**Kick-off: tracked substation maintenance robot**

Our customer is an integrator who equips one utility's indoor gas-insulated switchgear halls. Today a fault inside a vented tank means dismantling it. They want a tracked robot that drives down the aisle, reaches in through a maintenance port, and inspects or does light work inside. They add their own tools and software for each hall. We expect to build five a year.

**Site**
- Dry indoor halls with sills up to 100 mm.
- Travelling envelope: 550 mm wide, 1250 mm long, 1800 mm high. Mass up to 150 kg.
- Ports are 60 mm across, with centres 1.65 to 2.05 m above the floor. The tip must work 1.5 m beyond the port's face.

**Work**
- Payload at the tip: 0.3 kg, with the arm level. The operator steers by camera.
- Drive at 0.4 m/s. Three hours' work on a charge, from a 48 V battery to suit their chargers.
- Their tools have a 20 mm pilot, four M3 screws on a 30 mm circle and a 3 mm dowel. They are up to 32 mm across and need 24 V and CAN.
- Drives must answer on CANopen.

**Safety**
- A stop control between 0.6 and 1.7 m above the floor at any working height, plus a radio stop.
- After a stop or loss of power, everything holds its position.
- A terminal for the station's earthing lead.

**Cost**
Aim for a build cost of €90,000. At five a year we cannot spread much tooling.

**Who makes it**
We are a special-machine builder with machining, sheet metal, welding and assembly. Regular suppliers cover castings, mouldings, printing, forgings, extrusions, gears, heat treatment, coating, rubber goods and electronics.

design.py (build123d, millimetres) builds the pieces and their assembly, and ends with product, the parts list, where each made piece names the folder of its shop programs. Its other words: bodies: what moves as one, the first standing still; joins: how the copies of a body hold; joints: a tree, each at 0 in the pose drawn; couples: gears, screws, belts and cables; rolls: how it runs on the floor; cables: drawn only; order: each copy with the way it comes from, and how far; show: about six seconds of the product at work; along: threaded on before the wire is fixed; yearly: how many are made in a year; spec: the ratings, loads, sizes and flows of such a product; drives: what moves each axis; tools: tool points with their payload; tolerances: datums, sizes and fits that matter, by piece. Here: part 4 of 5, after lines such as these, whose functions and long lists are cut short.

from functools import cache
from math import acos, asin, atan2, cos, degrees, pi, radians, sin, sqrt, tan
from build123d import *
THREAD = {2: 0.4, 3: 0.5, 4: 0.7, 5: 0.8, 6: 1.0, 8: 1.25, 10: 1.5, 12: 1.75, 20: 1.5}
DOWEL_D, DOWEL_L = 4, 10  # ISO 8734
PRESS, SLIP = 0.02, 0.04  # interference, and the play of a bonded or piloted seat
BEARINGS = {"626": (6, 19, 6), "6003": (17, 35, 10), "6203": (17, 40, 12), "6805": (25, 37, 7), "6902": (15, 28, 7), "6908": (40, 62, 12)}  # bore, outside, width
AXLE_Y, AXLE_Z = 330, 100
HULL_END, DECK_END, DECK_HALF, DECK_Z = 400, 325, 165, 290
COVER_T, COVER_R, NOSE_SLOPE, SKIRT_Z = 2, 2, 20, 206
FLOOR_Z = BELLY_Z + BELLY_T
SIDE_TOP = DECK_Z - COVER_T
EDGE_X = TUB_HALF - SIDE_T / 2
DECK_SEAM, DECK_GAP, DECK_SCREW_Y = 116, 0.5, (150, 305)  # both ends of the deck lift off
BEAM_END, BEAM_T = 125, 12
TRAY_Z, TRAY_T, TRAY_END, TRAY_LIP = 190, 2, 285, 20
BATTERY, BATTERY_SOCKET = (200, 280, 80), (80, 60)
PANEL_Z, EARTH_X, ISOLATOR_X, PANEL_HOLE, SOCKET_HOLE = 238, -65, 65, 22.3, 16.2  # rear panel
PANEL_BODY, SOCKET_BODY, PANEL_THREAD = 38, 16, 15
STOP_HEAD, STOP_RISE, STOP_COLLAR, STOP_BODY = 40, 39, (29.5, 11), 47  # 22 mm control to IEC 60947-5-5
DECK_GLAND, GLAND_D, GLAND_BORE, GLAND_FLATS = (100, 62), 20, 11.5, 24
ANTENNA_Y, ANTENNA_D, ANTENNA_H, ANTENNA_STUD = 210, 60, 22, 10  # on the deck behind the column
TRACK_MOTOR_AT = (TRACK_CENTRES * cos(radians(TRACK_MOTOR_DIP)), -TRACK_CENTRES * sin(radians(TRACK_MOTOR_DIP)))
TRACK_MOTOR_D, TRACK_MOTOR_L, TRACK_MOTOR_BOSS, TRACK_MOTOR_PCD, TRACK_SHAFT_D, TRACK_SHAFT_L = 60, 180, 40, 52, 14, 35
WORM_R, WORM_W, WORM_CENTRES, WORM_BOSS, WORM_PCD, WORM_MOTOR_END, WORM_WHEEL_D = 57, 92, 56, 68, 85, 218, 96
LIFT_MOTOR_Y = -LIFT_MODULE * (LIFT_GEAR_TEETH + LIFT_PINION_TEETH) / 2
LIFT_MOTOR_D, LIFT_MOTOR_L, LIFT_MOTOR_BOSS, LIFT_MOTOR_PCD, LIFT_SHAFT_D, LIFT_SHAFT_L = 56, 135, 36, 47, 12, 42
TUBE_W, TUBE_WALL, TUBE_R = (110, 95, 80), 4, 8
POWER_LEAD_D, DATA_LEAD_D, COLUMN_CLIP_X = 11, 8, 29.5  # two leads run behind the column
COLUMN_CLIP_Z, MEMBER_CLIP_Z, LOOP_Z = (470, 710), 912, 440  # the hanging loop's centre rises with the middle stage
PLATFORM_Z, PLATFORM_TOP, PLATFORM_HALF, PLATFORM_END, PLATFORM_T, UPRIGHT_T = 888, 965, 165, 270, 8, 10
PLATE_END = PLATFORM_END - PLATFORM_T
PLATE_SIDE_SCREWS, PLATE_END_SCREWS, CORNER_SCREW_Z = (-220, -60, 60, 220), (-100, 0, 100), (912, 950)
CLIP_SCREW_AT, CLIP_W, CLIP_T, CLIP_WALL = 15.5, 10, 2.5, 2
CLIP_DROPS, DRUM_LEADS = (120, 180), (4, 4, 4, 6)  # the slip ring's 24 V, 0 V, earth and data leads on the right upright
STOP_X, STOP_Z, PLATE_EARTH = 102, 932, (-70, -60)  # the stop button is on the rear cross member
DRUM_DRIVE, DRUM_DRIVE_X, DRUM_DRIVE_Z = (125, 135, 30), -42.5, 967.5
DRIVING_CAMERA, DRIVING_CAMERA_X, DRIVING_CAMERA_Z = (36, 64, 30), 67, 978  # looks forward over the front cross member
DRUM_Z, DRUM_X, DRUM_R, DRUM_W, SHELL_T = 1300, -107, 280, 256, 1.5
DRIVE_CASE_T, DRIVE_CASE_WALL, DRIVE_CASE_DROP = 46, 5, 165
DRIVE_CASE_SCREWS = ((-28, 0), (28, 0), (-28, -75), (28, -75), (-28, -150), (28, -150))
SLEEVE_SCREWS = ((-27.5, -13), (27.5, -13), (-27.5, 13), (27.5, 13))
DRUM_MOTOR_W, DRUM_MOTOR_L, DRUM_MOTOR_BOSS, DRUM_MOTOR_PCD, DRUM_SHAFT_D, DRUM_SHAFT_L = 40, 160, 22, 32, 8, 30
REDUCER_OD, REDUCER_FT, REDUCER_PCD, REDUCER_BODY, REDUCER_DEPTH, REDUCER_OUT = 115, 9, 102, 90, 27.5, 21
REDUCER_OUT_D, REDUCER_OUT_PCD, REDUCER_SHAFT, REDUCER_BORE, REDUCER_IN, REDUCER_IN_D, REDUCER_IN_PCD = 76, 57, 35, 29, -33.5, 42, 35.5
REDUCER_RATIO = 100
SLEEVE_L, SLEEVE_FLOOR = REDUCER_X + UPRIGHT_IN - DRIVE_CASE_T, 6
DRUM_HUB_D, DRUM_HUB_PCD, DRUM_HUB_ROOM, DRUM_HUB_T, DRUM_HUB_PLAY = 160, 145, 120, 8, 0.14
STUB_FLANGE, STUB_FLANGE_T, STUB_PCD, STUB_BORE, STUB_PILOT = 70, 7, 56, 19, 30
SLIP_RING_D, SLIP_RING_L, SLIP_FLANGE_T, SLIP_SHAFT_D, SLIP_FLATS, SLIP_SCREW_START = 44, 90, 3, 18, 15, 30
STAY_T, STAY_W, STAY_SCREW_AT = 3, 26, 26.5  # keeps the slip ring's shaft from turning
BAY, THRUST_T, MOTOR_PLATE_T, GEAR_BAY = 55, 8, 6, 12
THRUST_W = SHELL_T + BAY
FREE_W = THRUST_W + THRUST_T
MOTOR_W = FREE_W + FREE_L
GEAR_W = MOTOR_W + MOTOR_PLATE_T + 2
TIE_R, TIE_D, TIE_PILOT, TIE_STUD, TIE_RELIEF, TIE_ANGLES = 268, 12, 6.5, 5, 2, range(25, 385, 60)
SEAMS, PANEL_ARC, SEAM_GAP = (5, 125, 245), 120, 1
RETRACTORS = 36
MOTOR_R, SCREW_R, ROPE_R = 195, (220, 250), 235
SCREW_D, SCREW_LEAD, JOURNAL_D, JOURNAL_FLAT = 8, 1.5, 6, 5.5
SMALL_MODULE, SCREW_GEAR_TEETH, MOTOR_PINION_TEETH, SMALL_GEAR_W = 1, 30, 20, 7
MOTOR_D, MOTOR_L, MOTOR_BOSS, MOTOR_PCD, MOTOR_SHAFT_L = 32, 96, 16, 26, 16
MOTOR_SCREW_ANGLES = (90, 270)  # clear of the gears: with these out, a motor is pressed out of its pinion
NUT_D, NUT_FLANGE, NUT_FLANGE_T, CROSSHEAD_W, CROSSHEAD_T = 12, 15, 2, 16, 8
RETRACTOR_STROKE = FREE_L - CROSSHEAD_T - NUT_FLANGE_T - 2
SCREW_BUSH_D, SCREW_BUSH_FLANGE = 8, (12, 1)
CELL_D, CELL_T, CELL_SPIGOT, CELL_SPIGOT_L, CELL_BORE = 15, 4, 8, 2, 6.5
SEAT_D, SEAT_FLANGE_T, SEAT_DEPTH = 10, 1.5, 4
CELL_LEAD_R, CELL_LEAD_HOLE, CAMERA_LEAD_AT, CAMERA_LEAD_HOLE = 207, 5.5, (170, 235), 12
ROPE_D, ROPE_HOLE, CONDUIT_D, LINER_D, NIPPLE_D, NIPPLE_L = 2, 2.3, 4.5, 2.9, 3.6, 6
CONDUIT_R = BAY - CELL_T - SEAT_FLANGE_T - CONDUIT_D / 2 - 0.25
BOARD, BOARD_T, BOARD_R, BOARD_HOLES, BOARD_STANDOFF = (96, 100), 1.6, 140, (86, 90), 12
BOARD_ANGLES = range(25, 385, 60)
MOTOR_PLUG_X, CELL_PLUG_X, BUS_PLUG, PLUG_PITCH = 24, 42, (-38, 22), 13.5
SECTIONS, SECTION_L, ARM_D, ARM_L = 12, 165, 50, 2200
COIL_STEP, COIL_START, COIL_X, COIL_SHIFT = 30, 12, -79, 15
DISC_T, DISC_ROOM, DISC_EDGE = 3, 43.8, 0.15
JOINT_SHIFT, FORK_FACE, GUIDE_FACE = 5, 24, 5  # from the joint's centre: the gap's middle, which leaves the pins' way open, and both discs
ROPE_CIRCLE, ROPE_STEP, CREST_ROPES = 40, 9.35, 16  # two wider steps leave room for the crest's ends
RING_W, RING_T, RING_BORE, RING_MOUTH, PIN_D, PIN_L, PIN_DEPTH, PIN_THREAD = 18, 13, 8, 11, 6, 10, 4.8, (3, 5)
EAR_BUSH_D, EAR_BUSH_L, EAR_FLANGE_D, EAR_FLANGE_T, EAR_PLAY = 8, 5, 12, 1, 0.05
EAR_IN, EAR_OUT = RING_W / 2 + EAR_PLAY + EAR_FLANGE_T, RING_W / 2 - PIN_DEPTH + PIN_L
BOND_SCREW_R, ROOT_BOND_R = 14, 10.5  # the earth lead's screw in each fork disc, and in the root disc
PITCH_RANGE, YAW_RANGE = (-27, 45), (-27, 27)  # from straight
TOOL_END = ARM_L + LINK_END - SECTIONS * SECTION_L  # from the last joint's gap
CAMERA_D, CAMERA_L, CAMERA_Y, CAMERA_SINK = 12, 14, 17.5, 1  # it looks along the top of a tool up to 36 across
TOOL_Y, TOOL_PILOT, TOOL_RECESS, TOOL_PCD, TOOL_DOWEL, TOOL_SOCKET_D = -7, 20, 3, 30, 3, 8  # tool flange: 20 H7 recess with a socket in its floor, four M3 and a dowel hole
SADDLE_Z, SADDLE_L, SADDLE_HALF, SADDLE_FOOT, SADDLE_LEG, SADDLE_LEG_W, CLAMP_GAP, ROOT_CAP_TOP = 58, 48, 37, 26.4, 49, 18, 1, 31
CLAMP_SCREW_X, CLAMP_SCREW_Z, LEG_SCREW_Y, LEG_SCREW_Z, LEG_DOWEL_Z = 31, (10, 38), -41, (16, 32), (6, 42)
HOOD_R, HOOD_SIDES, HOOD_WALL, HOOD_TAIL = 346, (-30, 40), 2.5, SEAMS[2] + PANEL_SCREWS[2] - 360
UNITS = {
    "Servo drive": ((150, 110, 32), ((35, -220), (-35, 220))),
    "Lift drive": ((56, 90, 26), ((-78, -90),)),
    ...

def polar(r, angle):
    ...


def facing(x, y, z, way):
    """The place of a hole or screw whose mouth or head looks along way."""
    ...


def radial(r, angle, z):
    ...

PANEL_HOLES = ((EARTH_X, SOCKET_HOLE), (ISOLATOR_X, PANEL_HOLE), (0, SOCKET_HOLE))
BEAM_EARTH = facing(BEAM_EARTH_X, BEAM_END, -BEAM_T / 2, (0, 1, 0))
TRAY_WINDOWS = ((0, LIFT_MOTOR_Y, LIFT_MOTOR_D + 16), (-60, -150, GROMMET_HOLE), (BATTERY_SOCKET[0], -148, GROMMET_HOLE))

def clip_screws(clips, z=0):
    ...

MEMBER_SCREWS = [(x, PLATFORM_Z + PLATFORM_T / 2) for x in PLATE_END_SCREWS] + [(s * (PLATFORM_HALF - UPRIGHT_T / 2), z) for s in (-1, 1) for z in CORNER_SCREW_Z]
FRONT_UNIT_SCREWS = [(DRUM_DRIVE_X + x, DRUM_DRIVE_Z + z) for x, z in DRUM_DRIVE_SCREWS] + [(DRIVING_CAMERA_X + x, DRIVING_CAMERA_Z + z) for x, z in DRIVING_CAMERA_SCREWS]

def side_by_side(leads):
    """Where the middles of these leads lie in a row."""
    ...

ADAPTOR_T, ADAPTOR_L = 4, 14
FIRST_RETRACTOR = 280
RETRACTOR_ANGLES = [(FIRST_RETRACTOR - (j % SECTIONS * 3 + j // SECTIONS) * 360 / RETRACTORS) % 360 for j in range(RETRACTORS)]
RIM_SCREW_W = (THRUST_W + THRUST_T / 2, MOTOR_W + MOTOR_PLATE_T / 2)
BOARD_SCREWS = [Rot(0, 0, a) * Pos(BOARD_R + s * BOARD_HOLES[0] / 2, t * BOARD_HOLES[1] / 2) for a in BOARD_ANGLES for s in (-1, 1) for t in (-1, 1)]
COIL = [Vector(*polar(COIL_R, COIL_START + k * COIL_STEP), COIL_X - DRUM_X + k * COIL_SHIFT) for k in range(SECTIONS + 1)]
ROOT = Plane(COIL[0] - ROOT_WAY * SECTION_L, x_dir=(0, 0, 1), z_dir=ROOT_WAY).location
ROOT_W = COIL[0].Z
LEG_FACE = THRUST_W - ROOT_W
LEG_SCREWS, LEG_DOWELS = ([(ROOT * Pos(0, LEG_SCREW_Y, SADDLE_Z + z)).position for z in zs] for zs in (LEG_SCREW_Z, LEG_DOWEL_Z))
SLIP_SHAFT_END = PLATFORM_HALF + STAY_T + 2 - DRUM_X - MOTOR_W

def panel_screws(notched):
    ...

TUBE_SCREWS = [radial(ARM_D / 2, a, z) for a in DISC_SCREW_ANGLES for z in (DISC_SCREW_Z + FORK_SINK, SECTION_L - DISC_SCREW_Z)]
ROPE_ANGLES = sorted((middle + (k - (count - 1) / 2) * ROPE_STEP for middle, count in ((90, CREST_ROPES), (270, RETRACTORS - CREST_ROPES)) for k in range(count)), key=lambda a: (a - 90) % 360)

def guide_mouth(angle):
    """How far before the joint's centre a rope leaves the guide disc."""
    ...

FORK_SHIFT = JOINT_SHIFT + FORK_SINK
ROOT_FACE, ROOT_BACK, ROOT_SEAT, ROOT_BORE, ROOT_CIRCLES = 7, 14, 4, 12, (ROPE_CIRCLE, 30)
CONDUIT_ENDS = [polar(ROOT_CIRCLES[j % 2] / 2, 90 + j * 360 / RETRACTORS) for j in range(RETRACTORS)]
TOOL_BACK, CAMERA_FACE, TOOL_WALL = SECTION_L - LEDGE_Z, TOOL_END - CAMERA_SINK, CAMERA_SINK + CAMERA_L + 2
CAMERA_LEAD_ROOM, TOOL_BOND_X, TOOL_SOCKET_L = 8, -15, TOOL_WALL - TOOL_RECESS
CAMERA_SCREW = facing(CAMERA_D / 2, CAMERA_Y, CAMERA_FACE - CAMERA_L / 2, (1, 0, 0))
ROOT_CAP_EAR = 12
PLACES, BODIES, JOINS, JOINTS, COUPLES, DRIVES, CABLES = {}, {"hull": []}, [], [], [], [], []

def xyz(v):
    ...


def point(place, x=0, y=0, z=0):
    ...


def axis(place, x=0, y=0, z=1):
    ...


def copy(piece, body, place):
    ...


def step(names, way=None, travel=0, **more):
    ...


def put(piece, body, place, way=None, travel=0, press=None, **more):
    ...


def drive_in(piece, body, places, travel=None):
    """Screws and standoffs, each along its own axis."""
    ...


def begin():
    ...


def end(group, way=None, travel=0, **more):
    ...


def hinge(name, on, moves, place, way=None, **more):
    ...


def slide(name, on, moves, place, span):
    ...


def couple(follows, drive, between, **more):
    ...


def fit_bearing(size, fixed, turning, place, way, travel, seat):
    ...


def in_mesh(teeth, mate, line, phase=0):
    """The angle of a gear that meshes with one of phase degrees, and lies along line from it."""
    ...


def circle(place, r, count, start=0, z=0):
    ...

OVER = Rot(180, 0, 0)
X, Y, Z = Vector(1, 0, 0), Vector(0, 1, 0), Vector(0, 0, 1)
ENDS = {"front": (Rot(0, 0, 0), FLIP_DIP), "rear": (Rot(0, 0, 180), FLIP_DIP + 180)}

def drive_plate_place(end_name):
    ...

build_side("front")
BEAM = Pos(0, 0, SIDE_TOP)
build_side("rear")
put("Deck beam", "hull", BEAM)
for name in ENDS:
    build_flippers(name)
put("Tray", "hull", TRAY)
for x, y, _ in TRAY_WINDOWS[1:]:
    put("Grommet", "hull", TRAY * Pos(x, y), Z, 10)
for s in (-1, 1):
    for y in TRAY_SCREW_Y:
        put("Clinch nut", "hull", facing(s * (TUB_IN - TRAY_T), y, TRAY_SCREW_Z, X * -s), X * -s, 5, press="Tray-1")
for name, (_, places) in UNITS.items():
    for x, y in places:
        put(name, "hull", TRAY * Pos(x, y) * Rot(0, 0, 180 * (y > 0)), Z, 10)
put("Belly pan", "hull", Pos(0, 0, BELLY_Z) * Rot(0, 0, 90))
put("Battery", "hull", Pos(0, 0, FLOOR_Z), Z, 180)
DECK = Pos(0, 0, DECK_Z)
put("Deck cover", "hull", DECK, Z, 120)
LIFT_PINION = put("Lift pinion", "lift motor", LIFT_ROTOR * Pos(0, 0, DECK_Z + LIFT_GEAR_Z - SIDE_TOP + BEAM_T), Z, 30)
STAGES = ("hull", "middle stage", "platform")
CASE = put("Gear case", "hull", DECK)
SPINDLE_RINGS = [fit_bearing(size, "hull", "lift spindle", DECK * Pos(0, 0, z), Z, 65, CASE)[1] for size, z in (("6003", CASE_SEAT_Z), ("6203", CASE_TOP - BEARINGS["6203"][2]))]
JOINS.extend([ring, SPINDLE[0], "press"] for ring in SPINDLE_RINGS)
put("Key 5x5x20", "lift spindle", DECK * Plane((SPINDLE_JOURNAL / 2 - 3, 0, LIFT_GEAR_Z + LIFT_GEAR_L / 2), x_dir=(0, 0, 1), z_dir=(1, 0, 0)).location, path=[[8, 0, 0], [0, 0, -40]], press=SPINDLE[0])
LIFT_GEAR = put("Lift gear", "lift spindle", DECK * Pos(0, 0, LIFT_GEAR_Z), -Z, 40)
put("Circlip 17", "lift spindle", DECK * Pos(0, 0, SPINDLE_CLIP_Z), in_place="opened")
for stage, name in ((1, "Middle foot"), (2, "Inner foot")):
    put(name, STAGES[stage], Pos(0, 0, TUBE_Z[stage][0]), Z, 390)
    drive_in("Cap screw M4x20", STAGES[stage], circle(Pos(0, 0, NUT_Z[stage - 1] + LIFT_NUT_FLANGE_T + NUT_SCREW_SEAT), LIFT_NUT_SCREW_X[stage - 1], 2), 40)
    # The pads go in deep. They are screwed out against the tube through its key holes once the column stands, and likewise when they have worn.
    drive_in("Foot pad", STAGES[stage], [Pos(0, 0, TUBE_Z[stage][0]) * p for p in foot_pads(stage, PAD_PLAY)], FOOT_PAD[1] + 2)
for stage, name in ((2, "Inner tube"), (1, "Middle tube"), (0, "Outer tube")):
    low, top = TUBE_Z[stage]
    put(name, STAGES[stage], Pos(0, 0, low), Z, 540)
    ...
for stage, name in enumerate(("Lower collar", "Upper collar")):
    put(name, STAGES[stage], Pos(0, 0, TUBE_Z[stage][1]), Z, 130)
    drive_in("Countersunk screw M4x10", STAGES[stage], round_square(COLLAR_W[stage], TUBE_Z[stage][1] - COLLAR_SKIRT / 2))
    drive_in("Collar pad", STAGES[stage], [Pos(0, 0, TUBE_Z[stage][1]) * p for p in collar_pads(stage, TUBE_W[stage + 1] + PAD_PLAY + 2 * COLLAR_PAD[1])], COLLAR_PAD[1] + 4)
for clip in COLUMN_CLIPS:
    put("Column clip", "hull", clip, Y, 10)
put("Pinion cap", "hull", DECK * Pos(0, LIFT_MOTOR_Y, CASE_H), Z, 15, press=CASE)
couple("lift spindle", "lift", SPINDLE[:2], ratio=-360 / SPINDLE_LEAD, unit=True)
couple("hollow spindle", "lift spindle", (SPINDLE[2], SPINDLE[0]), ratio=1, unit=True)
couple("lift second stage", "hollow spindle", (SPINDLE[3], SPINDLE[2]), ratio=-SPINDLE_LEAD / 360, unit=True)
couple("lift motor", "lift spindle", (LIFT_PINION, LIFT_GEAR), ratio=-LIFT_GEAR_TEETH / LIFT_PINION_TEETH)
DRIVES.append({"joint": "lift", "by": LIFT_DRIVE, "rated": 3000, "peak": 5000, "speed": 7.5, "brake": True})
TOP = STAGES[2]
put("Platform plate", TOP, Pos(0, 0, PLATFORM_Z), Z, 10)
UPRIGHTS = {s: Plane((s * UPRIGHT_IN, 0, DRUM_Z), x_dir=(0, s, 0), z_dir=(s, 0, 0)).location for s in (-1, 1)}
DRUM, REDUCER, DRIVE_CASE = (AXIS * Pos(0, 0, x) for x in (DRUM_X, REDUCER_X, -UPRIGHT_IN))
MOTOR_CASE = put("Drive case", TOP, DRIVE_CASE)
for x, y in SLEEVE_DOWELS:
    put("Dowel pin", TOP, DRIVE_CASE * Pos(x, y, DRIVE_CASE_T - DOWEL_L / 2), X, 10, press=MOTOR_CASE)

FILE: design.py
HEAD = DRIVE_CASE * Pos(0, 0, DRIVE_CASE_T - DRIVE_CASE_WALL)
DRUM_MOTOR = copy("Drum motor", TOP, HEAD), copy("Drum motor shaft", "drum motor", HEAD)
step(DRUM_MOTOR, -X, 80)
drive_in("Countersunk screw M3x10", TOP, circle(HEAD, DRUM_MOTOR_PCD / 2, 4, 45, DRIVE_CASE_WALL))
put("Reducer sleeve", TOP, DRIVE_CASE * Pos(0, 0, DRIVE_CASE_T), X, 30)
drive_in("Cap screw M5x16", TOP, [DRIVE_CASE * Pos(x, y, DRIVE_CASE_T + SLEEVE_FLOOR) for x, y in SLEEVE_SCREWS], 55)
begin()
GEARING = copy("Reducer housing", TOP, REDUCER), copy("Reducer output", "drum", REDUCER), copy("Reducer input", "drum motor", REDUCER)
step(GEARING)
put("Input adaptor", "drum motor", REDUCER * Pos(0, 0, REDUCER_IN), -X, 20)
drive_in("Cap screw M3x8", "drum motor", [p * OVER for p in circle(REDUCER, REDUCER_IN_PCD / 2, 6, z=REDUCER_IN - ADAPTOR_T)])
end("reducer", X, 45)
drive_in("Cap screw M4x16", TOP, circle(REDUCER, REDUCER_PCD / 2, 12, z=REDUCER_FT))
put("Drive upright", TOP, UPRIGHTS[-1], -X, 10)
drive_in("Countersunk screw M5x20", TOP, [UPRIGHTS[-1] * Pos(x, y, UPRIGHT_T) for x, y in DRIVE_CASE_SCREWS])
hinge("drum", TOP, "drum", REDUCER, range=[0, 460])
hinge("drum motor", TOP, "drum motor", REDUCER)
couple("drum motor", "drum", (GEARING[2], GEARING[1]), ratio=-REDUCER_RATIO, unit=True)
DRIVES.append({"joint": "drum", "by": DRUM_MOTOR, "rated": 60, "peak": 150, "speed": 6, "brake": True})

# Links: each joint's pitch and yaw follow from the helix.
LINKS, RINGS, BENDS = [DRUM * ROOT], [], []
for a, b in zip(COIL, COIL[1:]):
    joint = LINKS[-1] * Pos(0, 0, SECTION_L)
    way = (joint.inverse() * DRUM * Pos(b)).position.normalized()
    BENDS.append((degrees(atan2(-way.Y, way.Z)), degrees(asin(way.X))))
    RINGS.append(joint * Rot(BENDS[-1][0], 0, 0))
    LINKS.append(RINGS[-1] * Rot(0, BENDS[-1][1], 0))


def fed_out(k):
    """The pose in which the drum has turned joint k over its top, and the arm runs straight forward from there."""
    return {"drum": 450 - COIL_START - (k - 1.5) * COIL_STEP, **{f"pitch {n}": -round(BENDS[n - 1][0], 1) for n in range(k, SECTIONS + 1)}}


LINK_BODIES = ["drum"] + [f"link {k + 1}" for k in range(SECTIONS)]


def rope_of(j):
    """Rope j's section, and its angle in the discs."""
    return j % SECTIONS + 1, ROPE_ANGLES[j]


def coiled_slack(j):
    """How much rope j gains in the arm, from coiled to straight."""
    section, angle = rope_of(j)
    hole, mouth = polar(ROPE_CIRCLE / 2, angle), guide_mouth(angle)
    return sum(FORK_FACE + mouth - (point(LINKS[k + 1], *hole, FORK_FACE) - point(LINKS[k], *hole, SECTION_L - mouth)).length for k in range(section))


# A crosshead stands off the middle of its stroke by half of that.
MID_STROKE = FREE_W + NUT_FLANGE_T + 1 + RETRACTOR_STROKE / 2
CROSSHEAD_AT = [round(MID_STROKE + coiled_slack(j) / 2) for j in range(RETRACTORS)]
UNIT = [DRUM * Rot(0, 0, a) for a in RETRACTOR_ANGLES]
GEAR_PHASE = [in_mesh(MOTOR_PINION_TEETH, SCREW_GEAR_TEETH, 0)]
GEAR_PHASE.append(in_mesh(SCREW_GEAR_TEETH, SCREW_GEAR_TEETH, 0, GEAR_PHASE[0]))
HANDS = ("right", "left")
EACH = range(RETRACTORS)
BOTH = [(j, i) for j in EACH for i in (0, 1)]


def screw_body(j, i):
    return f"retractor {j + 1} {('inner', 'outer')[i]} screw"


def screw_place(j, i, w):
    return UNIT[j] * Pos(SCREW_R[i], 0, w) * Rot(0, 0, GEAR_PHASE[i])


def put_all(piece, copies, way, travel, seats=(), join="glue"):
    names = [copy(piece, body, place) for body, place in copies]
    step(names, way, travel)
    JOINS.extend([name, seat, join] for name, seat in zip(names, seats))
    return names


begin()
THRUST_PLATE = put("Thrust plate", "drum", DRUM * Pos(0, 0, THRUST_W))
put("Drum hub", "drum", DRUM * Pos(0, 0, FREE_W), X, 10)
drive_in("Cap screw M5x16", "drum", circle(DRUM, DRUM_HUB_PCD / 2, 6, z=FREE_W + DRUM_HUB_T))
for j, i in BOTH:
    fit_bearing("626", "drum", screw_body(j, i), screw_place(j, i, FREE_W - BEARINGS["626"][2]), X, 10, THRUST_PLATE)
# Load cells and conduit seats are set in with retaining compound.
CELLS = put_all("Load cell", [("drum", u * Pos(ROPE_R, 0, THRUST_W) * OVER) for u in UNIT], -X, 10, [THRUST_PLATE] * RETRACTORS)
put_all("Conduit seat", [("drum", u * Pos(ROPE_R, 0, THRUST_W - CELL_T) * OVER) for u in UNIT], -X, 10, CELLS)
drive_in("Standoff M3x12", "drum", [DRUM * p * Pos(0, 0, THRUST_W) * OVER for p in BOARD_SCREWS])
BOARD_W = THRUST_W - BOARD_STANDOFF - BOARD_T  # close to the thrust plate, at the back of the bay behind the left covers
BOARDS = [DRUM * Rot(0, 0, a) * Pos(BOARD_R, 0, BOARD_W) for a in BOARD_ANGLES]
put_all("Driver board", [("drum", p) for p in BOARDS], -X, 20)
drive_in("Cap screw M3x6", "drum", [DRUM * p * Pos(0, 0, BOARD_W) * OVER for p in BOARD_SCREWS])
put_all("Dowel pin", [("drum", DRUM * Pos(p.X, p.Y, THRUST_W - DOWEL_L / 2)) for p in LEG_DOWELS], -X, 10, [THRUST_PLATE] * len(LEG_DOWELS), "press")
TIES = [DRUM * Pos(*polar(TIE_R, a)) for a in TIE_ANGLES]
put_all("Tie rod", [("drum", p * Pos(0, 0, FREE_W)) for p in TIES], X, 20)
drive_in("Standoff M5x55", "drum", [p * Pos(0, 0, THRUST_W) * OVER for p in TIES], 10)
CROSSHEADS, LEAD_SCREWS = [], {}
for j in EACH:
    body, place = f"retractor {j + 1}", UNIT[j] * Pos(ROPE_R, 0, CROSSHEAD_AT[j])
    begin()
    CROSSHEADS.append(put("Crosshead", body, place))
    for i in (0, 1):
        LEAD_SCREWS[j, i] = copy(f"Lead screw {HANDS[i]} hand", screw_body(j, i), screw_place(j, i, FREE_W)), copy(f"Lead nut {HANDS[i]} hand", body, UNIT[j] * Pos(SCREW_R[i], 0, CROSSHEAD_AT[j]))
        step(LEAD_SCREWS[j, i], -X, 230)
        JOINS.append([LEAD_SCREWS[j, i][1], CROSSHEADS[j], "press"])
    put("Rope nipple", body, place * Pos(0, 0, CROSSHEAD_T - NIPPLE_L), X, 10)  # swaged on later, once its rope is threaded
    end(body, X, 15)
end("thrust side", X, 40)
drive_in("Cap screw M4x14", "drum", circle(REDUCER, REDUCER_OUT_PCD / 2, 12, z=REDUCER_OUT + DRUM_HUB_T))
begin()
MOTOR_PLATE = put("Motor plate", "drum", DRUM * Pos(0, 0, MOTOR_W))
MOTORS = []
for j in EACH:
    place = UNIT[j] * Pos(MOTOR_R, 0, MOTOR_W)
    MOTORS.append((copy("Retractor motor", "drum", place), copy("Retractor motor shaft", f"retractor {j + 1} motor", place)))
    step(MOTORS[j], -X, 20)
drive_in("Countersunk screw M3x10", "drum", [u * Pos(MOTOR_R, 0, MOTOR_W + MOTOR_PLATE_T) * Pos(*polar(MOTOR_PCD / 2, a)) for u in UNIT for a in MOTOR_SCREW_ANGLES])
put("Drum stub", "drum", DRUM * Pos(0, 0, MOTOR_W + MOTOR_PLATE_T), X, 10)
drive_in("Cap screw M4x12", "drum", circle(DRUM, STUB_PCD / 2, 6, z=MOTOR_W + MOTOR_PLATE_T + STUB_FLANGE_T))
SLIP_RING = DRUM * Pos(0, 0, MOTOR_W)
step((copy("Slip ring", "drum", SLIP_RING), copy("Slip ring shaft", TOP, SLIP_RING)), -X, 50)
drive_in("Button screw M4x8", "drum", [p * OVER for p in circle(SLIP_RING, STUB_PCD / 2, 3, SLIP_SCREW_START, -SLIP_FLANGE_T)])
end("motor side", X, 130)  # the screws' journals pass the empty seats with 1 mm to spare all round; each bush then goes in over its own journal
put_all("Screw bush", [("drum", screw_place(j, i, MOTOR_W + MOTOR_PLATE_T + SCREW_BUSH_FLANGE[1]) * OVER) for j, i in BOTH], X, 20, [MOTOR_PLATE] * len(BOTH), "press")
drive_in("Standoff M5x12", "drum", [p * Pos(0, 0, MOTOR_W + MOTOR_PLATE_T) for p in TIES], 10)
# The flats carry the gears' torque; retaining compound keeps them on.
PINIONS = put_all("Motor pinion", [(f"retractor {j + 1} motor", UNIT[j] * Pos(MOTOR_R, 0, GEAR_W)) for j in EACH], X, 12, [m[1] for m in MOTORS])
GEARS = [put_all("Screw gear", [(screw_body(j, i), screw_place(j, i, GEAR_W)) for j in EACH], X, 12, [LEAD_SCREWS[j, i][0] for j in EACH]) for i in (0, 1)]
COVER_TURNS = (TIE_ANGLES[0] - 30, TIE_ANGLES[0] + 150)
for turn in COVER_TURNS:
    put("Gear cover", "drum", DRUM * Rot(0, 0, turn) * Pos(0, 0, DRUM_W - SHELL_T), X, 20)
drive_in("Button screw M5x8", "drum", [p * Pos(0, 0, DRUM_W) for p in TIES])
begin()
UPRIGHT = put("Bearing upright", TOP, UPRIGHTS[1])
fit_bearing("6805", TOP, "drum", UPRIGHTS[1], -X, 10, UPRIGHT)
for drop in CLIP_DROPS:
    put("Cable clip", TOP, UPRIGHTS[1] * Pos(0, -drop, UPRIGHT_T), X, 10)
drive_in("Button screw M4x8", TOP, clip_screws([UPRIGHTS[1] * Pos(0, -drop, UPRIGHT_T) for drop in CLIP_DROPS], CLIP_T))
end("bearing upright", X, 20)  # it takes its place from the stub, and is screwed to the platform last
put("Slip ring stay", TOP, UPRIGHTS[1] * Pos(0, 0, UPRIGHT_T), X, 10)
drive_in("Button screw M4x12", TOP, [UPRIGHTS[1] * Pos(s * STAY_SCREW_AT, 0, UPRIGHT_T + STAY_T) for s in (-1, 1)])
for seam in SEAMS:
    notched = seam == SEAMS[-1]
    out = axis(DRUM, *polar(1, seam + PANEL_ARC / 2), 0)
    put("Root panel" if notched else "Shell panel", "drum", DRUM * Rot(0, 0, seam), out, 60)
    drive_in("Button screw M3x8", "drum", [DRUM * radial(DRUM_R, seam + a, w) for a, w in panel_screws(notched) if (seam + a - 360, w) != (HOOD_TAIL, RIM_SCREW_W[0])])

# Arm
SADDLE, ROOT_DISC = LINKS[0] * Pos(0, 0, SADDLE_Z), LINKS[0] * Pos(0, 0, FORK_SHIFT)
ROOT_OUT = axis(SADDLE, 0, 1, 0)
put("Root saddle", "drum", SADDLE, path=[[-DOWEL_L / 2 - 1, 0, 0], xyz(ROOT_OUT * 60)])
drive_in("Cap screw M6x25", "drum", [SADDLE * facing(LEG_FACE - SADDLE_LEG_W, LEG_SCREW_Y, z, (-1, 0, 0)) for z in LEG_SCREW_Z])
TUBES, BOND_SCREWS = [], []


def fit_disc(piece, body, place, ropes=()):
    """A disc with its bushes; a fork disc has the stops of the ropes that end behind it too, and the earth lead's screw."""
    begin()
    disc = put(piece, body, place)
    for s in (-1, 1):
        put("Ear bush", body, place * facing(s * (EAR_IN - EAR_FLANGE_T), 0, 0, (s, 0, 0)), press=disc, path=[xyz(axis(place, -s, 0, 0) * (EAR_BUSH_L + 1)), xyz(axis(place) * -15)])
    for j in ropes:
        put("Rope nipple", body, place * Pos(*polar(ROPE_CIRCLE / 2, rope_of(j)[1] - 90), FORK_FACE + DISC_T), axis(place), 12)
    if ropes:
        bond(body, place * Pos(0, BOND_SCREW_R, FORK_FACE + DISC_T))
    end(disc, -axis(place), 25)


def bond(body, place):
    drive_in("Button screw M3x4", body, [place])
    BOND_SCREWS.append(place)


for k, (link, body) in enumerate(zip(LINKS, LINK_BODIES)):
    tube = link * Pos(0, 0, JOINT_SHIFT)
    begin()
    TUBES.append(put("Link tube", body, tube))
    if k:
        fit_disc("Fork disc", body, link * Rot(0, 0, 90), range(k - 1, RETRACTORS, SECTIONS))
    else:
        begin()
        put_all("Root sleeve", [(body, ROOT_DISC * Pos(0, 0, ROOT_FACE - 1))], -axis(link), 12, [put("Root disc", body, ROOT_DISC)])
        bond(body, ROOT_DISC * Pos(-ROOT_BOND_R, 0, ROOT_BACK))
        end("root disc", -axis(link), 25)
    if k < SECTIONS:
        fit_disc("Guide disc", body, link * Pos(0, 0, SECTION_L) * Rot(0, 180, 0))
    else:
        begin()
        put_all("Tool socket", [(body, tube * Pos(0, TOOL_Y, TOOL_END - TOOL_RECESS))], axis(link), 20, [put("Tool head", body, tube)])
        put("Camera", body, tube * Pos(0, CAMERA_Y, CAMERA_FACE), axis(link), 20)
        drive_in("Set screw M4x6", body, [tube * CAMERA_SCREW * Pos(0, 0, 6 - SLIP / 2)], 18)
        bond(body, tube * Pos(TOOL_BOND_X, TOOL_Y, TOOL_END - TOOL_WALL) * OVER)
        end("tool head", axis(link), 25)
    drive_in("Countersunk screw M2x3", body, [tube * p for p in TUBE_SCREWS])
    if not k:
        end("root", ROOT_OUT, 40)
        CAP_COPY = put("Root cap", "drum", SADDLE, ROOT_OUT, 40)
        drive_in("Cap screw M5x20", "drum", [SADDLE * facing(s * CLAMP_SCREW_X, ROOT_CAP_EAR, z, Y) for s in (-1, 1) for z in CLAMP_SCREW_Z], 45)
        JOINS.append([CAP_COPY, TUBES[0], "clamp"])
    else:
        ring_body, ring = f"ring {k}", RINGS[k - 1]
        ring_copy = put("Joint ring", ring_body, ring, -axis(link), 30)
        for a in (90, 270, 0, 180):
            if not a:
                end(body, path=[xyz(axis(LINKS[k - 1]) * 30), xyz(axis(link, 0, 1, 0) * 200)])
            pin = ring * radial(RING_W / 2 - PIN_DEPTH, a, 0)
            put("Joint pin", ring_body, pin, axis(pin), 22, press=ring_copy)
        pitch, yaw = BENDS[k - 1]
        hinge(f"pitch {k}", LINK_BODIES[k - 1], ring_body, ring, axis(ring, 1, 0, 0), range=[round(v - pitch, 1) for v in PITCH_RANGE])
        hinge(f"yaw {k}", ring_body, body, ring, axis(ring, 0, 1, 0), range=[round(v - yaw, 1) for v in YAW_RANGE], after=fed_out(k))
for turn in COVER_TURNS:
    put("Conduit cover", "drum", DRUM * Rot(0, 0, turn), path=[[-1.7, 0, 0], xyz(axis(DRUM, *polar(1, turn + 90), 0) * 60)])
drive_in("Button screw M5x8", "drum", [p * OVER for p in TIES])
put("Root hood", "drum", LINKS[0], ROOT_OUT, 90)
drive_in("Button screw M3x8", "drum", [SADDLE * facing(s * 18, ROOT_CAP_TOP + 3, 8, Y) for s in (-1, 1)])
drive_in("Button screw M3x10", "drum", [DRUM * radial(DRUM_R + 3, HOOD_TAIL, RIM_SCREW_W[0])])
end("drum unit", Z, 30)
drive_in("Button screw M4x20", TOP, [facing(s * PLATFORM_HALF, y, PLATFORM_Z + PLATFORM_T / 2, X * s) for s in (-1, 1) for y in PLATE_SIDE_SCREWS])
for e in (-1, 1):
    wall = Plane((0, e * PLATE_END, PLATFORM_Z), x_dir=(-e, 0, 0), z_dir=(0, e, 0)).location
    if e > 0:
        begin()
        put("Rear cross member", TOP, wall)
        put("Stop button", TOP, facing(STOP_X, PLATFORM_END, STOP_Z, Y), Y, 55)
        put("Panel nut M22", TOP, facing(STOP_X, PLATE_END, STOP_Z, -Y), -Y, 52)
        clip = Plane((-COLUMN_CLIP_X, PLATE_END, MEMBER_CLIP_Z), x_dir=(-1, 0, 0), z_dir=(0, -1, 0)).location
        put("Column clip", TOP, clip, -Y, 10)
        drive_in("Button screw M4x8", TOP, clip_screws([clip], CLIP_T))
        end("rear member", Y, 60)
    else:
        begin()
        put("Cross member", TOP, wall)
        put("Drum servo drive", TOP, Plane((DRUM_DRIVE_X, -PLATE_END, DRUM_DRIVE_Z), x_dir=(-1, 0, 0), z_dir=(0, 1, 0)).location, Y, 10)
        DRIVING_EYE = Plane((DRIVING_CAMERA_X, -PLATE_END, DRIVING_CAMERA_Z), x_dir=(-1, 0, 0), z_dir=(0, 1, 0)).location
        put("Driving camera", TOP, DRIVING_EYE, Y, 20)
        drive_in("Button screw M4x16", TOP, [facing(x, -PLATFORM_END, z, -Y) for x, z in FRONT_UNIT_SCREWS])
        end("front member", -Y, 120)
    drive_in("Button screw M4x16", TOP, [wall * Pos(x, z - PLATFORM_Z, PLATFORM_T) for x, z in MEMBER_SCREWS])

# The deck's ends go on last, so that they come off with the column standing.
for name, turn in (("Front cover", Rot(0, 0, 180)), ("Rear cover", Rot(0, 0, 0))):
    begin()
    put(name, "hull", DECK * turn)
    if name == "Rear cover":
        for control, (x, hole) in zip(("Earth terminal", "Battery isolator", "Charging socket"), PANEL_HOLES):
            put(control, "hull", facing(x, HULL_END, PANEL_Z, Y), Y, 55)
            put(f"Panel nut M{hole:.0f}", "hull", facing(x, HULL_END - COVER_T, PANEL_Z, -Y), -Y, 52)
        put("Antenna", "hull", DECK * Pos(0, ANTENNA_Y), Z, 15)
        put("Panel nut M16", "hull", DECK * Pos(0, ANTENNA_Y, -COVER_T) * OVER, -Z, 15)
    end(name.lower(), Z, 120)
    drive_in("Button screw M4x12", "hull", [DECK * turn * Pos(s * EDGE_X, y) for s in (-1, 1) for y in DECK_SCREW_Y])

# The screws lock themselves, so the motors have no brake.
SECTION_TORQUE, JOINT_TORQUE = (8.6, 13), (45, 55)  # rated, peak
PITCHING = []
for j in EACH:
    name, (section, angle) = f"retractor {j + 1}", rope_of(j)
    low = FREE_W + NUT_FLANGE_T + 1 - CROSSHEAD_AT[j]
    slide(name, "drum", name, UNIT[j] * Pos(ROPE_R, 0, CROSSHEAD_AT[j]), (low, low + RETRACTOR_STROKE))
    for i in (0, 1):
        hinge(screw_body(j, i), "drum", screw_body(j, i), screw_place(j, i, GEAR_W))
    hinge(f"{name} motor", "drum", f"{name} motor", UNIT[j] * Pos(MOTOR_R, 0, GEAR_W))
    x, y = polar(ROPE_CIRCLE / 2, angle)
    three = sorted(range(section - 1, RETRACTORS, SECTIONS), key=lambda n: -abs(sin(radians(rope_of(n)[1]))))
    joint, lever = (f"pitch {section}", -y) if j == three[0] else (f"yaw {section}", x)
    PITCHING += [j] * (j == three[0])
    COUPLES.append({"follows": name, "drive": joint, "ratio": round(radians(lever), 4), "cable": True})
    couple(screw_body(j, 0), name, LEAD_SCREWS[j, 0], ratio=-360 / SCREW_LEAD, unit=True)
    couple(screw_body(j, 1), screw_body(j, 0), (GEARS[1][j], GEARS[0][j]), ratio=-1)
    couple(f"{name} motor", screw_body(j, 0), (PINIONS[j], GEARS[0][j]), ratio=-SCREW_GEAR_TEETH / MOTOR_PINION_TEETH)
    if j != three[1]:
        rated, peak = (round(min(each * (SECTIONS + 1 - section), most), 1) for each, most in zip(SECTION_TORQUE, JOINT_TORQUE))
        DRIVES.append({"joint": joint, "by": MOTORS[j], "rated": rated, "peak": peak, "speed": 6, "brake": False})


# ---------------------------------------------------------------- ropes and leads

BEND = 3.2  # radius, in diameters


def spot(body, place, at, way):
    return [body, xyz(point(place, *at)), xyz(axis(place, *way))]


def run(body, corners, r, place=Pos()):
    """Points along straights that are joined by bends of radius r."""
    corners = [Vector(c) for c in corners]
    ways = [(b - a).normalized() for a, b in zip(corners, corners[1:])]
    points = [spot(body, place, corners[0], ways[0])]
    for c, a, b in zip(corners[1:], ways, ways[1:]):
        back = r * tan(radians(a.get_angle(b)) / 2)
        points += [spot(body, place, c - a * back, a), spot(body, place, c + b * back, b)]
    return points + [spot(body, place, corners[-1], ways[-1])]


def cable(d, finish, *parts):
    CABLES.append({"d": d, "finish": finish, "through": [p for part in parts for p in part]})


def round_drum(r, angle, w, rise=0):
    return spot("drum", DRUM * Rot(0, 0, angle), (r, 0, w), (rise, 1, 0))


def through_arm(x, y, last, mouth=GUIDE_FACE, pitching=False):
    faces = [(k, z) for k in range(last + 1) for z in (FORK_FACE, SECTION_L - mouth)][1:-1]
    points = [spot(LINK_BODIES[k], LINKS[k], (x, y, z), Z) for k, z in faces]
    a, b = Vector(points[-2][1]), Vector(points[-1][1])
    return points[:-1] + [[f"ring {last}", xyz(a + (b - a) * 0.9), xyz((b - a).normalized())]] * pitching + points[-1:]


def through_rings(x, y):
    """A lead's way along the arm's bore, straight through each ring."""
    return [spot(body, place, (x, y, z), Z) for k in range(SECTIONS)
            for body, place, z in ((LINK_BODIES[k], LINKS[k], SECTION_L - LEAD_BEND), (f"ring {k + 1}", RINGS[k], 0), (LINK_BODIES[k + 1], LINKS[k + 1], LEAD_BEND))]


def u_turn(body, a, b, way):
    """From a, heading along way, over a half circle to b."""
    a, b = Vector(a), Vector(b)
    return [[body, xyz(a), xyz(way)], [body, xyz((a + b) / 2 + way * (b - a).length / 2), xyz((b - a).normalized())], [body, xyz(b), xyz(-way)]]


# Each rope runs in a conduit from its load cell, through a quarter turn and round the bay behind the left cover, to the root disc. They lie close-packed, nine deep.
POWER, RETURN, EARTH, SIGNAL, MOTOR_LEAD = "red rubber", "black rubber", "green plastic", "grey plastic", "orange rubber"
LANES_END, LANE_R, LANE_DEPTH, LANE_START, EXIT_R, EXIT_ANGLE = 290, ROPE_R + CELL_D / 2 + CONDUIT_D / 2 + 0.25, 9, (28, 65), 283, 318
SEAT_W, LEAD_BEND = THRUST_W - CELL_T - SEAT_FLANGE_T, 30
for j in EACH:
    section, angle = rope_of(j)
    (x, y), (u, v), start = polar(ROPE_CIRCLE / 2, angle), CONDUIT_ENDS[j], RETRACTOR_ANGLES[j]
    slot = round(start * RETRACTORS / 360)
    row, layer = divmod(round((start - FIRST_RETRACTOR) * RETRACTORS / 360 - 1) % RETRACTORS, LANE_DEPTH)
    lane_r, lane_w = LANE_R + row * CONDUIT_D * cos(radians(30)), THRUST_W - 1 - (layer + 0.5 + (row + 1) % 2 / 2) * CONDUIT_D
    far, (under, risen) = (FIRST_RETRACTOR - start) % 360 + LANES_END - FIRST_RETRACTOR, LANE_START
    turns = [start + risen + (far - risen) * n / max(int((far - risen) // 30), 1) for n in range(int((far - risen) // 30) + 1)] if far > risen else []
    quarter = [spot("drum", UNIT[j], (ROPE_R, CONDUIT_R * (1 - cos(a)), SEAT_W - CONDUIT_R * sin(a)), (0, sin(a), -cos(a))) for a in (0, pi / 4, pi / 2)]
    conduit = [spot("drum", UNIT[j], (ROPE_R, 0, SEAT_W + SEAT_DEPTH), -Z), *quarter, *[round_drum(lane_r, start + under, SEAT_W - CONDUIT_R)] * (far > under), *[round_drum(lane_r, a, lane_w) for a in turns],
               round_drum(EXIT_R + 0.7 * v, EXIT_ANGLE, ROOT_W + 0.7 * u, 0.5), spot("drum", ROOT_DISC, (u, v, ROOT_FACE - 12), Z), spot("drum", ROOT_DISC, (u, v, ROOT_FACE), Z)]
    cable(CONDUIT_D, "zinc steel", conduit)
    cable(ROPE_D, "steel", [spot(f"retractor {j + 1}", UNIT[j], (ROPE_R, 0, CROSSHEAD_AT[j] + CROSSHEAD_T - NIPPLE_L), -Z), spot("drum", UNIT[j], (ROPE_R, 0, FREE_W), -Z)], conduit,
          [spot("drum", ROOT_DISC, (u, v, ROOT_BACK), Z)], through_arm(x, y, section, guide_mouth(angle), j in PITCHING), [spot(LINK_BODIES[section], LINKS[section], (x, y, FORK_FACE + DISC_T + 1), Z)])
    board, y = BOARDS[slot // 6], (slot % 6 - 2.5) * PLUG_PITCH
    cable(3.5, SIGNAL, [spot("drum", UNIT[j], (MOTOR_R, 0, MOTOR_W - MOTOR_L - 4), -Z), spot("drum", board, (MOTOR_PLUG_X, y, BOARD_T + 6), -Z)])
    hole = UNIT[j] * Rot(0, 0, 180 / RETRACTORS)
    cable(2, "blue plastic", [spot("drum", UNIT[j], (ROPE_R - CELL_D / 2, 0, THRUST_W - CELL_T / 2), (-1, 0.3, -1)), spot("drum", hole, (CELL_LEAD_R + 8, -7, THRUST_W - 12), (-1, 1.2, 0)), spot("drum", hole, (CELL_LEAD_R, 0, THRUST_W), Z),
                              spot("drum", hole, (CELL_LEAD_R, 0, FREE_W + 22), Z), spot("drum", board, (CELL_PLUG_X, y, BOARD_T + 16), -Z), spot("drum", board, (CELL_PLUG_X, y, BOARD_T + 6), -Z)])
BUS_LEAD_D = 9
for a, b in zip(BOARDS, BOARDS[1:]):
    cable(BUS_LEAD_D, "black rubber", u_turn("drum", point(a, *BUS_PLUG, BOARD_T + 10), point(b, BUS_PLUG[0], -BUS_PLUG[1], BOARD_T + 10), X))


def plug(name, x, turn=Pos()):
    """The mouth of a socket on a unit."""
    (_, l, h), ((x0, y0), *_) = UNITS[name]
    return point(turn, x0 + x, y0 + (l / 2 - 10) * (1 if y0 > 0 else -1), TRAY_Z + TRAY_T + h + 6)


def level(p, z):
    return (*tuple(p)[:2], z)


def lead(d, finish, *corners, body="hull", place=Pos()):
    cable(d, finish, run(body, corners, BEND * d, place))


def jumper(d, finish, a, b, z, *between):
    lead(d, finish, a, *[level(p, z) for p in (a, *between, b)], b)


def pair(d, a, b, z, *between):
    """Supply and return side by side, as single cores."""
    for s, finish in ((1, POWER), (-1, RETURN)):
        beside = X * s * d / 2
        jumper(d, finish, Vector(a) + beside, Vector(b) + beside, z, *[Vector(p) + beside for p in between])


def panel_way(z, x, depth):
    """Down to the back of a part in the rear panel."""
    return (x, TRAY_END - 10, z), (x, TRAY_END + 45, PANEL_Z), (x, HULL_END - depth, PANEL_Z)


def to_panel(d, finish, a, z, x, depth, *between):
    lead(d, finish, a, *[level(p, z) for p in (a, *between)], *panel_way(z, x, depth))


# Hull
LOW, MID, HIGH = 258, 265, 271  # the planes in which leads cross over the tray
REAR = ENDS["rear"][0]
BATTERY_PLUS, BATTERY_MINUS = ((BATTERY_SOCKET[0] + s * 3.5, -BATTERY[1] / 2 - 7, FLOOR_Z + BATTERY_SOCKET[1] + 7) for s in (1, -1))
to_panel(6, POWER, BATTERY_PLUS, HIGH, ISOLATOR_X - 5, PANEL_BODY, (45, -40))
to_panel(6, POWER, plug("Contactor", -1), MID, ISOLATOR_X + 5, PANEL_BODY)
jumper(6, RETURN, BATTERY_MINUS, plug("Contactor", -24), MID, (40, -200), (10, -150))
to_panel(6, POWER, plug("Contactor", 5), MID, 0, SOCKET_BODY, (78, -20), (0, 90))
pair(4, plug("Contactor", 23), plug("Servo drive", 60), LOW)
pair(4, plug("Contactor", 12), plug("Servo drive", -50, REAR), LOW, (20, 60))
pair(3, plug("Contactor", -18), plug("Lift drive", 16), LOW)
pair(4, plug("Contactor", 17), plug("Converter", -10), HIGH)
pair(3, plug("Contactor", -12), plug("Computer", 32), LOW, (59, -45))
jumper(4, SIGNAL, plug("Contactor", -6), plug("Safety relay", 15), HIGH, (45, 20))
jumper(4, SIGNAL, plug("Computer", 22), plug("Safety relay", -18), LOW)
jumper(3.5, SIGNAL, plug("Computer", -15), plug("Lift drive", 2), LOW)
jumper(3.5, SIGNAL, plug("Lift drive", 8), plug("Servo drive", -15), LOW)
jumper(3.5, SIGNAL, plug("Computer", 8), plug("Servo drive", 20, REAR), LOW)
jumper(3.5, SIGNAL, plug("Tilt sensor", -10), plug("Computer", -25), HIGH)
for s, socket_at in ((-1, plug("Computer", 14)), (1, plug("Safety relay", -8))):
    jumper(3, "black plastic", (s * 3, ANTENNA_Y, DECK_Z - ANTENNA_STUD), socket_at, LOW)
HYBRID_D, TURN_Y, TURN_Z = 10, -AXLE_Y - 5, AXLE_Z + WORM_CENTRES
for name, (turn, _) in ENDS.items():
    plate, clear = drive_plate_place("front"), BEND * HYBRID_D + 2
    track, worm = point(plate, TRACK_MOTOR_AT[0] + TRACK_MOTOR_D / 2 + 10, TRACK_MOTOR_AT[1], 40 - TRACK_MOTOR_L), point(plate, WORM_MOTOR_END - 40, WORM_CENTRES, -WORM_W / 2 - 40)
    for corners, x in (([track, track + Y * clear, level(track + Y * clear, TURN_Z)], -52), ([worm, worm - X * clear], -64)):
        socket_at, back = plug("Servo drive", x), tuple(corners[-1])[0]
        lead(HYBRID_D, MOTOR_LEAD, *corners, (back, TURN_Y, TURN_Z), (back, TURN_Y, MID), level(socket_at, MID), socket_at, place=turn)
WINDOW, LIFT_PLUG = TRAY_WINDOWS[1][:2], plug("Lift drive", -16)

lead(7, MOTOR_LEAD, (5 - LIFT_MOTOR_D / 2, LIFT_MOTOR_Y, TURN_Z), (WINDOW[0], LIFT_MOTOR_Y, TURN_Z), level(WINDOW, TURN_Z), level(WINDOW, LOW), (-100, -190, LOW), (-100, -150, LOW), level(LIFT_PLUG, LOW), LIFT_PLUG)

# Below the glands the column's leads go on as single cores, to sockets and an earth screw that lie behind the deck beam.
GLANDS = {s: Vector(s * DECK_GLAND[0], DECK_GLAND[1], SIDE_TOP - BEAM_T) for s in (-1, 1)}
EARTH_SCREW = point(BEAM * BEAM_EARTH, z=3)
pair(4.5, plug("Converter", 33), GLANDS[1], LOW)
jumper(4.5, SIGNAL, plug("Computer", -35), GLANDS[-1], LOW)
jumper(3, SIGNAL, plug("Safety relay", 0), GLANDS[-1] + X * 3, MID, (-20, 175))
lead(4.5, EARTH, GLANDS[1] - Y * 3, level(GLANDS[1] - Y * 3, LOW), (EARTH_SCREW.X + 32, EARTH_SCREW.Y + 20, LOW), EARTH_SCREW + Vector(32, 20, -8), EARTH_SCREW + Y * 20, EARTH_SCREW)
lead(4.5, EARTH, EARTH_SCREW, EARTH_SCREW + Y * 20, (EARTH_X, TRAY_END - 60, HIGH), *panel_way(HIGH, EARTH_X, SOCKET_BODY))

# Power on the right and data on the left arch from the deck to the column's back. From its top clip to the platform each hangs in a free loop,
# of nine diameters' radius or more, which rolls up as the lift rises
ARCH_Z, RAIL_Z, DRIVE_PLUG_Y = 385, DRUM_DRIVE_Z + 20 - DRUM_DRIVE[1] / 2, DRUM_DRIVE[2] + 6 - PLATE_END
COLUMN_LEADS = (DATA_LEAD_D, POWER_LEAD_D)
for s, d, off in zip((-1, 1), COLUMN_LEADS, side_by_side(COLUMN_LEADS)):
    x, near, far, r = COLUMN_CLIP_X + off, (TUBE_W[0] + d) / 2, PLATE_END - d / 2, 3.02 * d
    over, crest = COLUMN_CLIP_Z[1] + CLIP_W / 2, MEMBER_CLIP_Z + CLIP_W / 2 + 40
    cable(d, "black rubber", run("hull", [GLANDS[s], level(GLANDS[s], ARCH_Z), (x, near, ARCH_Z), (x, near, COLUMN_CLIP_Z[0])], r), u_turn("hull", (x, near, over), (-x, near, over), Z),
          [["hull", xyz((-x, near, over - CLIP_W)), xyz(-Z)]], u_turn(STAGES[1], (-x, near, LOOP_Z), (-x, far, LOOP_Z), -Z),
          run(TOP, [(-x, far, PLATFORM_Z), (-x, far, crest), (-x, far - 70, crest), (-x, 90, RAIL_Z), (-x, DRIVE_PLUG_Y, RAIL_Z)], r))

# Platform and drum
MOTOR_END = point(HEAD, 0, -DRUM_MOTOR_L, 5 - DRUM_MOTOR_W)
lead(8, "black rubber", (-85, DRIVE_PLUG_Y, RAIL_Z), (-85, -180, RAIL_Z), (MOTOR_END.X, -110, RAIL_Z), level(MOTOR_END, RAIL_Z), MOTOR_END, body=TOP)
lead(4.5, EARTH, (PLATE_EARTH[0], DRIVE_PLUG_Y, RAIL_Z), level(PLATE_EARTH, RAIL_Z), level(PLATE_EARTH, PLATFORM_Z + PLATFORM_T + 3), body=TOP)
EYE_SOCKET = point(DRIVING_EYE, 0, 12 - DRIVING_CAMERA[1] / 2, DRIVING_CAMERA[2] + 6)
lead(4, SIGNAL, EYE_SOCKET, EYE_SOCKET + Y * 28, (12, EYE_SOCKET.Y + 28, RAIL_Z), (12, DRIVE_PLUG_Y, RAIL_Z), body=TOP)
lead(4, SIGNAL, (STOP_X, PLATFORM_END - STOP_BODY, STOP_Z), (STOP_X, 170, STOP_Z), (-55, -130, STOP_Z), (-55, -190, RAIL_Z), (-55, DRIVE_PLUG_Y, RAIL_Z), body=TOP)
for d, y in zip(DRUM_LEADS, side_by_side(DRUM_LEADS)):  # from the terminal box, up the right upright, to the slip ring's shaft
    x, rail, out, shaft_end = -4 - y, -170 + 2 * y, PLATFORM_HALF + d / 2, DRUM_X + MOTOR_W + SLIP_SHAFT_END
    swing = shaft_end + BEND * d
    lead(d, "black rubber", (x, DRIVE_PLUG_Y, RAIL_Z), (x, rail, RAIL_Z), (80, rail, RAIL_Z), (120, rail, RAIL_Z + 10), (out + 14, rail, RAIL_Z + 10), (out, -70, RAIL_Z + 25), (out, y, PLATFORM_TOP + 40), (out, y, DRUM_Z - 110),
         (swing, y, DRUM_Z - 45), (swing, y, DRUM_Z), (shaft_end, y, DRUM_Z), body=TOP)
HUB_EARTH_ANGLE = 240


def from_slip_ring(angle):
    return [spot("drum", SLIP_RING * Rot(0, 0, angle), (SLIP_RING_D / 2 - 8, 0, -SLIP_RING_L), -Z)]


cable(BUS_LEAD_D, "black rubber", from_slip_ring(BOARD_ANGLES[0]), [spot("drum", BOARDS[0], (BUS_PLUG[0], -BUS_PLUG[1], BOARD_T + z), -Z) for z in (12, 10)])
HUB_EARTH = DRUM * Pos(*polar(DRUM_HUB_PCD / 2, HUB_EARTH_ANGLE), FREE_W + DRUM_HUB_T + 5)
cable(4, EARTH, from_slip_ring(HUB_EARTH_ANGLE), [spot("drum", HUB_EARTH, (0, 0, z), -Z) for z in (20, 0)])
CAMERA_HOLE, TIP = DRUM * Rot(0, 0, CAMERA_LEAD_AT[1]), LINKS[-1] * Pos(0, 0, JOINT_SHIFT)


def arm_lead(d, finish, source, beside, head):
    """From its source in the drum, through the thrust plate, the bay and the arm's bore, to its place in the tool head. Its PTFE sheath slides in the rings' chamfered bores."""
    (x, y), r = beside, CAMERA_LEAD_AT[0]
    cable(d, finish, source, [spot("drum", CAMERA_HOLE, (r + y, x, w), -Z) for w in (FREE_W + 5, THRUST_W)],
          [round_drum(at + y, angle, ROOT_W + x, rise) for at, angle, rise in ((r + 30, CAMERA_LEAD_AT[1] + 10, 0.6), (213, 262, 0), (218, 288, 0.3), (EXIT_R, EXIT_ANGLE, 0.5))],
          [spot("drum", ROOT_DISC, (x, y, z), Z) for z in (ROOT_FACE - 12, ROOT_BACK)], through_rings(x, y), [spot(LINK_BODIES[-1], TIP, (x, y, TOOL_BACK), Z), spot(LINK_BODIES[-1], TIP, head, Z)])


# Three leads lie in the arm's bore: the camera's, the tool socket's, and the earth lead, which has a tail with a lug in every link
CAMERA_LEAD, TOOL_LEAD, EARTH_LEAD = (0, 1.8), (1.6, -1.1), (-1.5, -1.1)
arm_lead(3.5, "black plastic", from_slip_ring(CAMERA_LEAD_AT[1] - 30) + [spot("drum", CAMERA_HOLE, (CAMERA_LEAD_AT[0] - 45, 0, FREE_W + 50), (1, 0, 0))], CAMERA_LEAD, (0, CAMERA_Y, CAMERA_FACE - CAMERA_L))
arm_lead(3, "grey plastic", [spot("drum", BOARDS[-1], (*BUS_PLUG, BOARD_T + z), Z) for z in (10, 24)] + [round_drum(BOARD_R - 10, angle, FREE_W + 45)[:2] + [xyz(axis(DRUM, *polar(1, angle - 90), 0))] for angle in (310, 270)],
         TOOL_LEAD, (0, TOOL_Y, TOOL_END - TOOL_WALL))
arm_lead(2.5, EARTH, [spot("drum", HUB_EARTH, (0, 0, 0), (*polar(1, HUB_EARTH_ANGLE), 0.3)), spot("drum", CAMERA_HOLE, (CAMERA_LEAD_AT[0] - 30, 0, FREE_W + 32), (1, 0, 0))], EARTH_LEAD, (TOOL_BOND_X, TOOL_Y, TOOL_END - TOOL_WALL - 1.5))
for link, body, screw in zip(LINKS, LINK_BODIES, BOND_SCREWS):
    cable(2.5, EARTH, [spot(body, screw, (0, 0, 1.5), Z), spot(body, link, (*EARTH_LEAD, SECTION_L / 2), Z)])


# ---------------------------------------------------------------- pieces


def made(folder, material, finish, **more):
    return {"folder": folder, "material": material, "finish": finish, **more}


def bought(name, material, finish, grams, threads=(), **more):
    return {"bought": name, "material": material, "finish": finish, "grams": grams, **({"threads": list(threads)} if threads else {}), **more}


def thread(d, a, b, male=False, pitch=None):
    return {"male": male, "d": d, "pitch": pitch or THREAD[d], "from": xyz(a), "to": xyz(b)}


def threads(d, spots, z0, z1):
    return [thread(d, (x, y, z0), (x, y, z1)) for x, y in spots]


def bolt_circle(pcd, count, start=0):
    return [polar(pcd / 2, start + k * 360 / count) for k in range(count)]


AL, AL_HARD, AL_SHEET, AL_TUBE, C45, ACETAL = "aluminium 6061-T6", "aluminium 7075-T6", "aluminium 5052-H32", "aluminium 6063-T6", "steel C45", "acetal (POM)"
BLACK, ANODISED, WHITE, BRIGHT, OILED = "black paint", "black anodised", "white paint", "aluminium", "blackened steel"
MADE = {
    (AL, BLACK): ("Hull side", "Axle housing", "Flipper cap", "Tension block", "Gear case", "Pinion cap", "Platform plate", "Cross member", "Rear cross member", "Drive upright", "Bearing upright",
                  "Drive case", "Reducer sleeve", "Root saddle", "Root cap"),
    (AL, ANODISED): ("Sprocket", "Thrust plate", "Motor plate"),
    (AL, BRIGHT): ("Deck beam", "Drive plate", "Drive spacer", "Column head", "Input adaptor", "Drum hub", "Crosshead"),
    (AL, WHITE): ("Link tube",),
    (AL, "dark grey paint"): ("Tool head",),
    (AL_HARD, BLACK): ("Flipper arm",),
    (AL_HARD, ANODISED): ("Root disc",),
    (AL_HARD, BRIGHT): ("Tie rod",),
    (AL_SHEET, BLACK): ("Belly pan", "Deck cover", "Front cover", "Rear cover", "Shell panel", "Root panel", "Conduit cover", "Gear cover", "Slip ring stay"),
    (AL_SHEET, BRIGHT): ("Tray", "Stop strip"),
    (AL_TUBE, ANODISED): ("Outer tube", "Middle tube", "Inner tube"),
    (C45, OILED): ("Sprocket hub", "Hub collar", "Roller axle", "Jack post", "Drum stub", "Screw gear", "Motor pinion"),
    ("alloy steel 42CrMo4", OILED): ("Flipper shaft", "Flipper hub", "Track gear", "Track pinion", "Lift gear", "Lift pinion", "Joint ring"),
    ("case-hardening steel 16MnCr5", OILED): ("Fork disc", "Guide disc"),
    (ACETAL, "black plastic"): ("Road wheel", "Tip roller", "Slide rail", "Lower collar", "Upper collar", "Middle foot", "Inner foot"),
    ("brass C360", "brass"): ("Conduit seat",),
    ("PA12", "black plastic"): ("Root hood",),
    ("FR4", "green plastic"): ("Driver board",),
}
PIECES = {name: made(name.lower().replace(" ", "_"), *kind) for kind, names in MADE.items() for name in names}
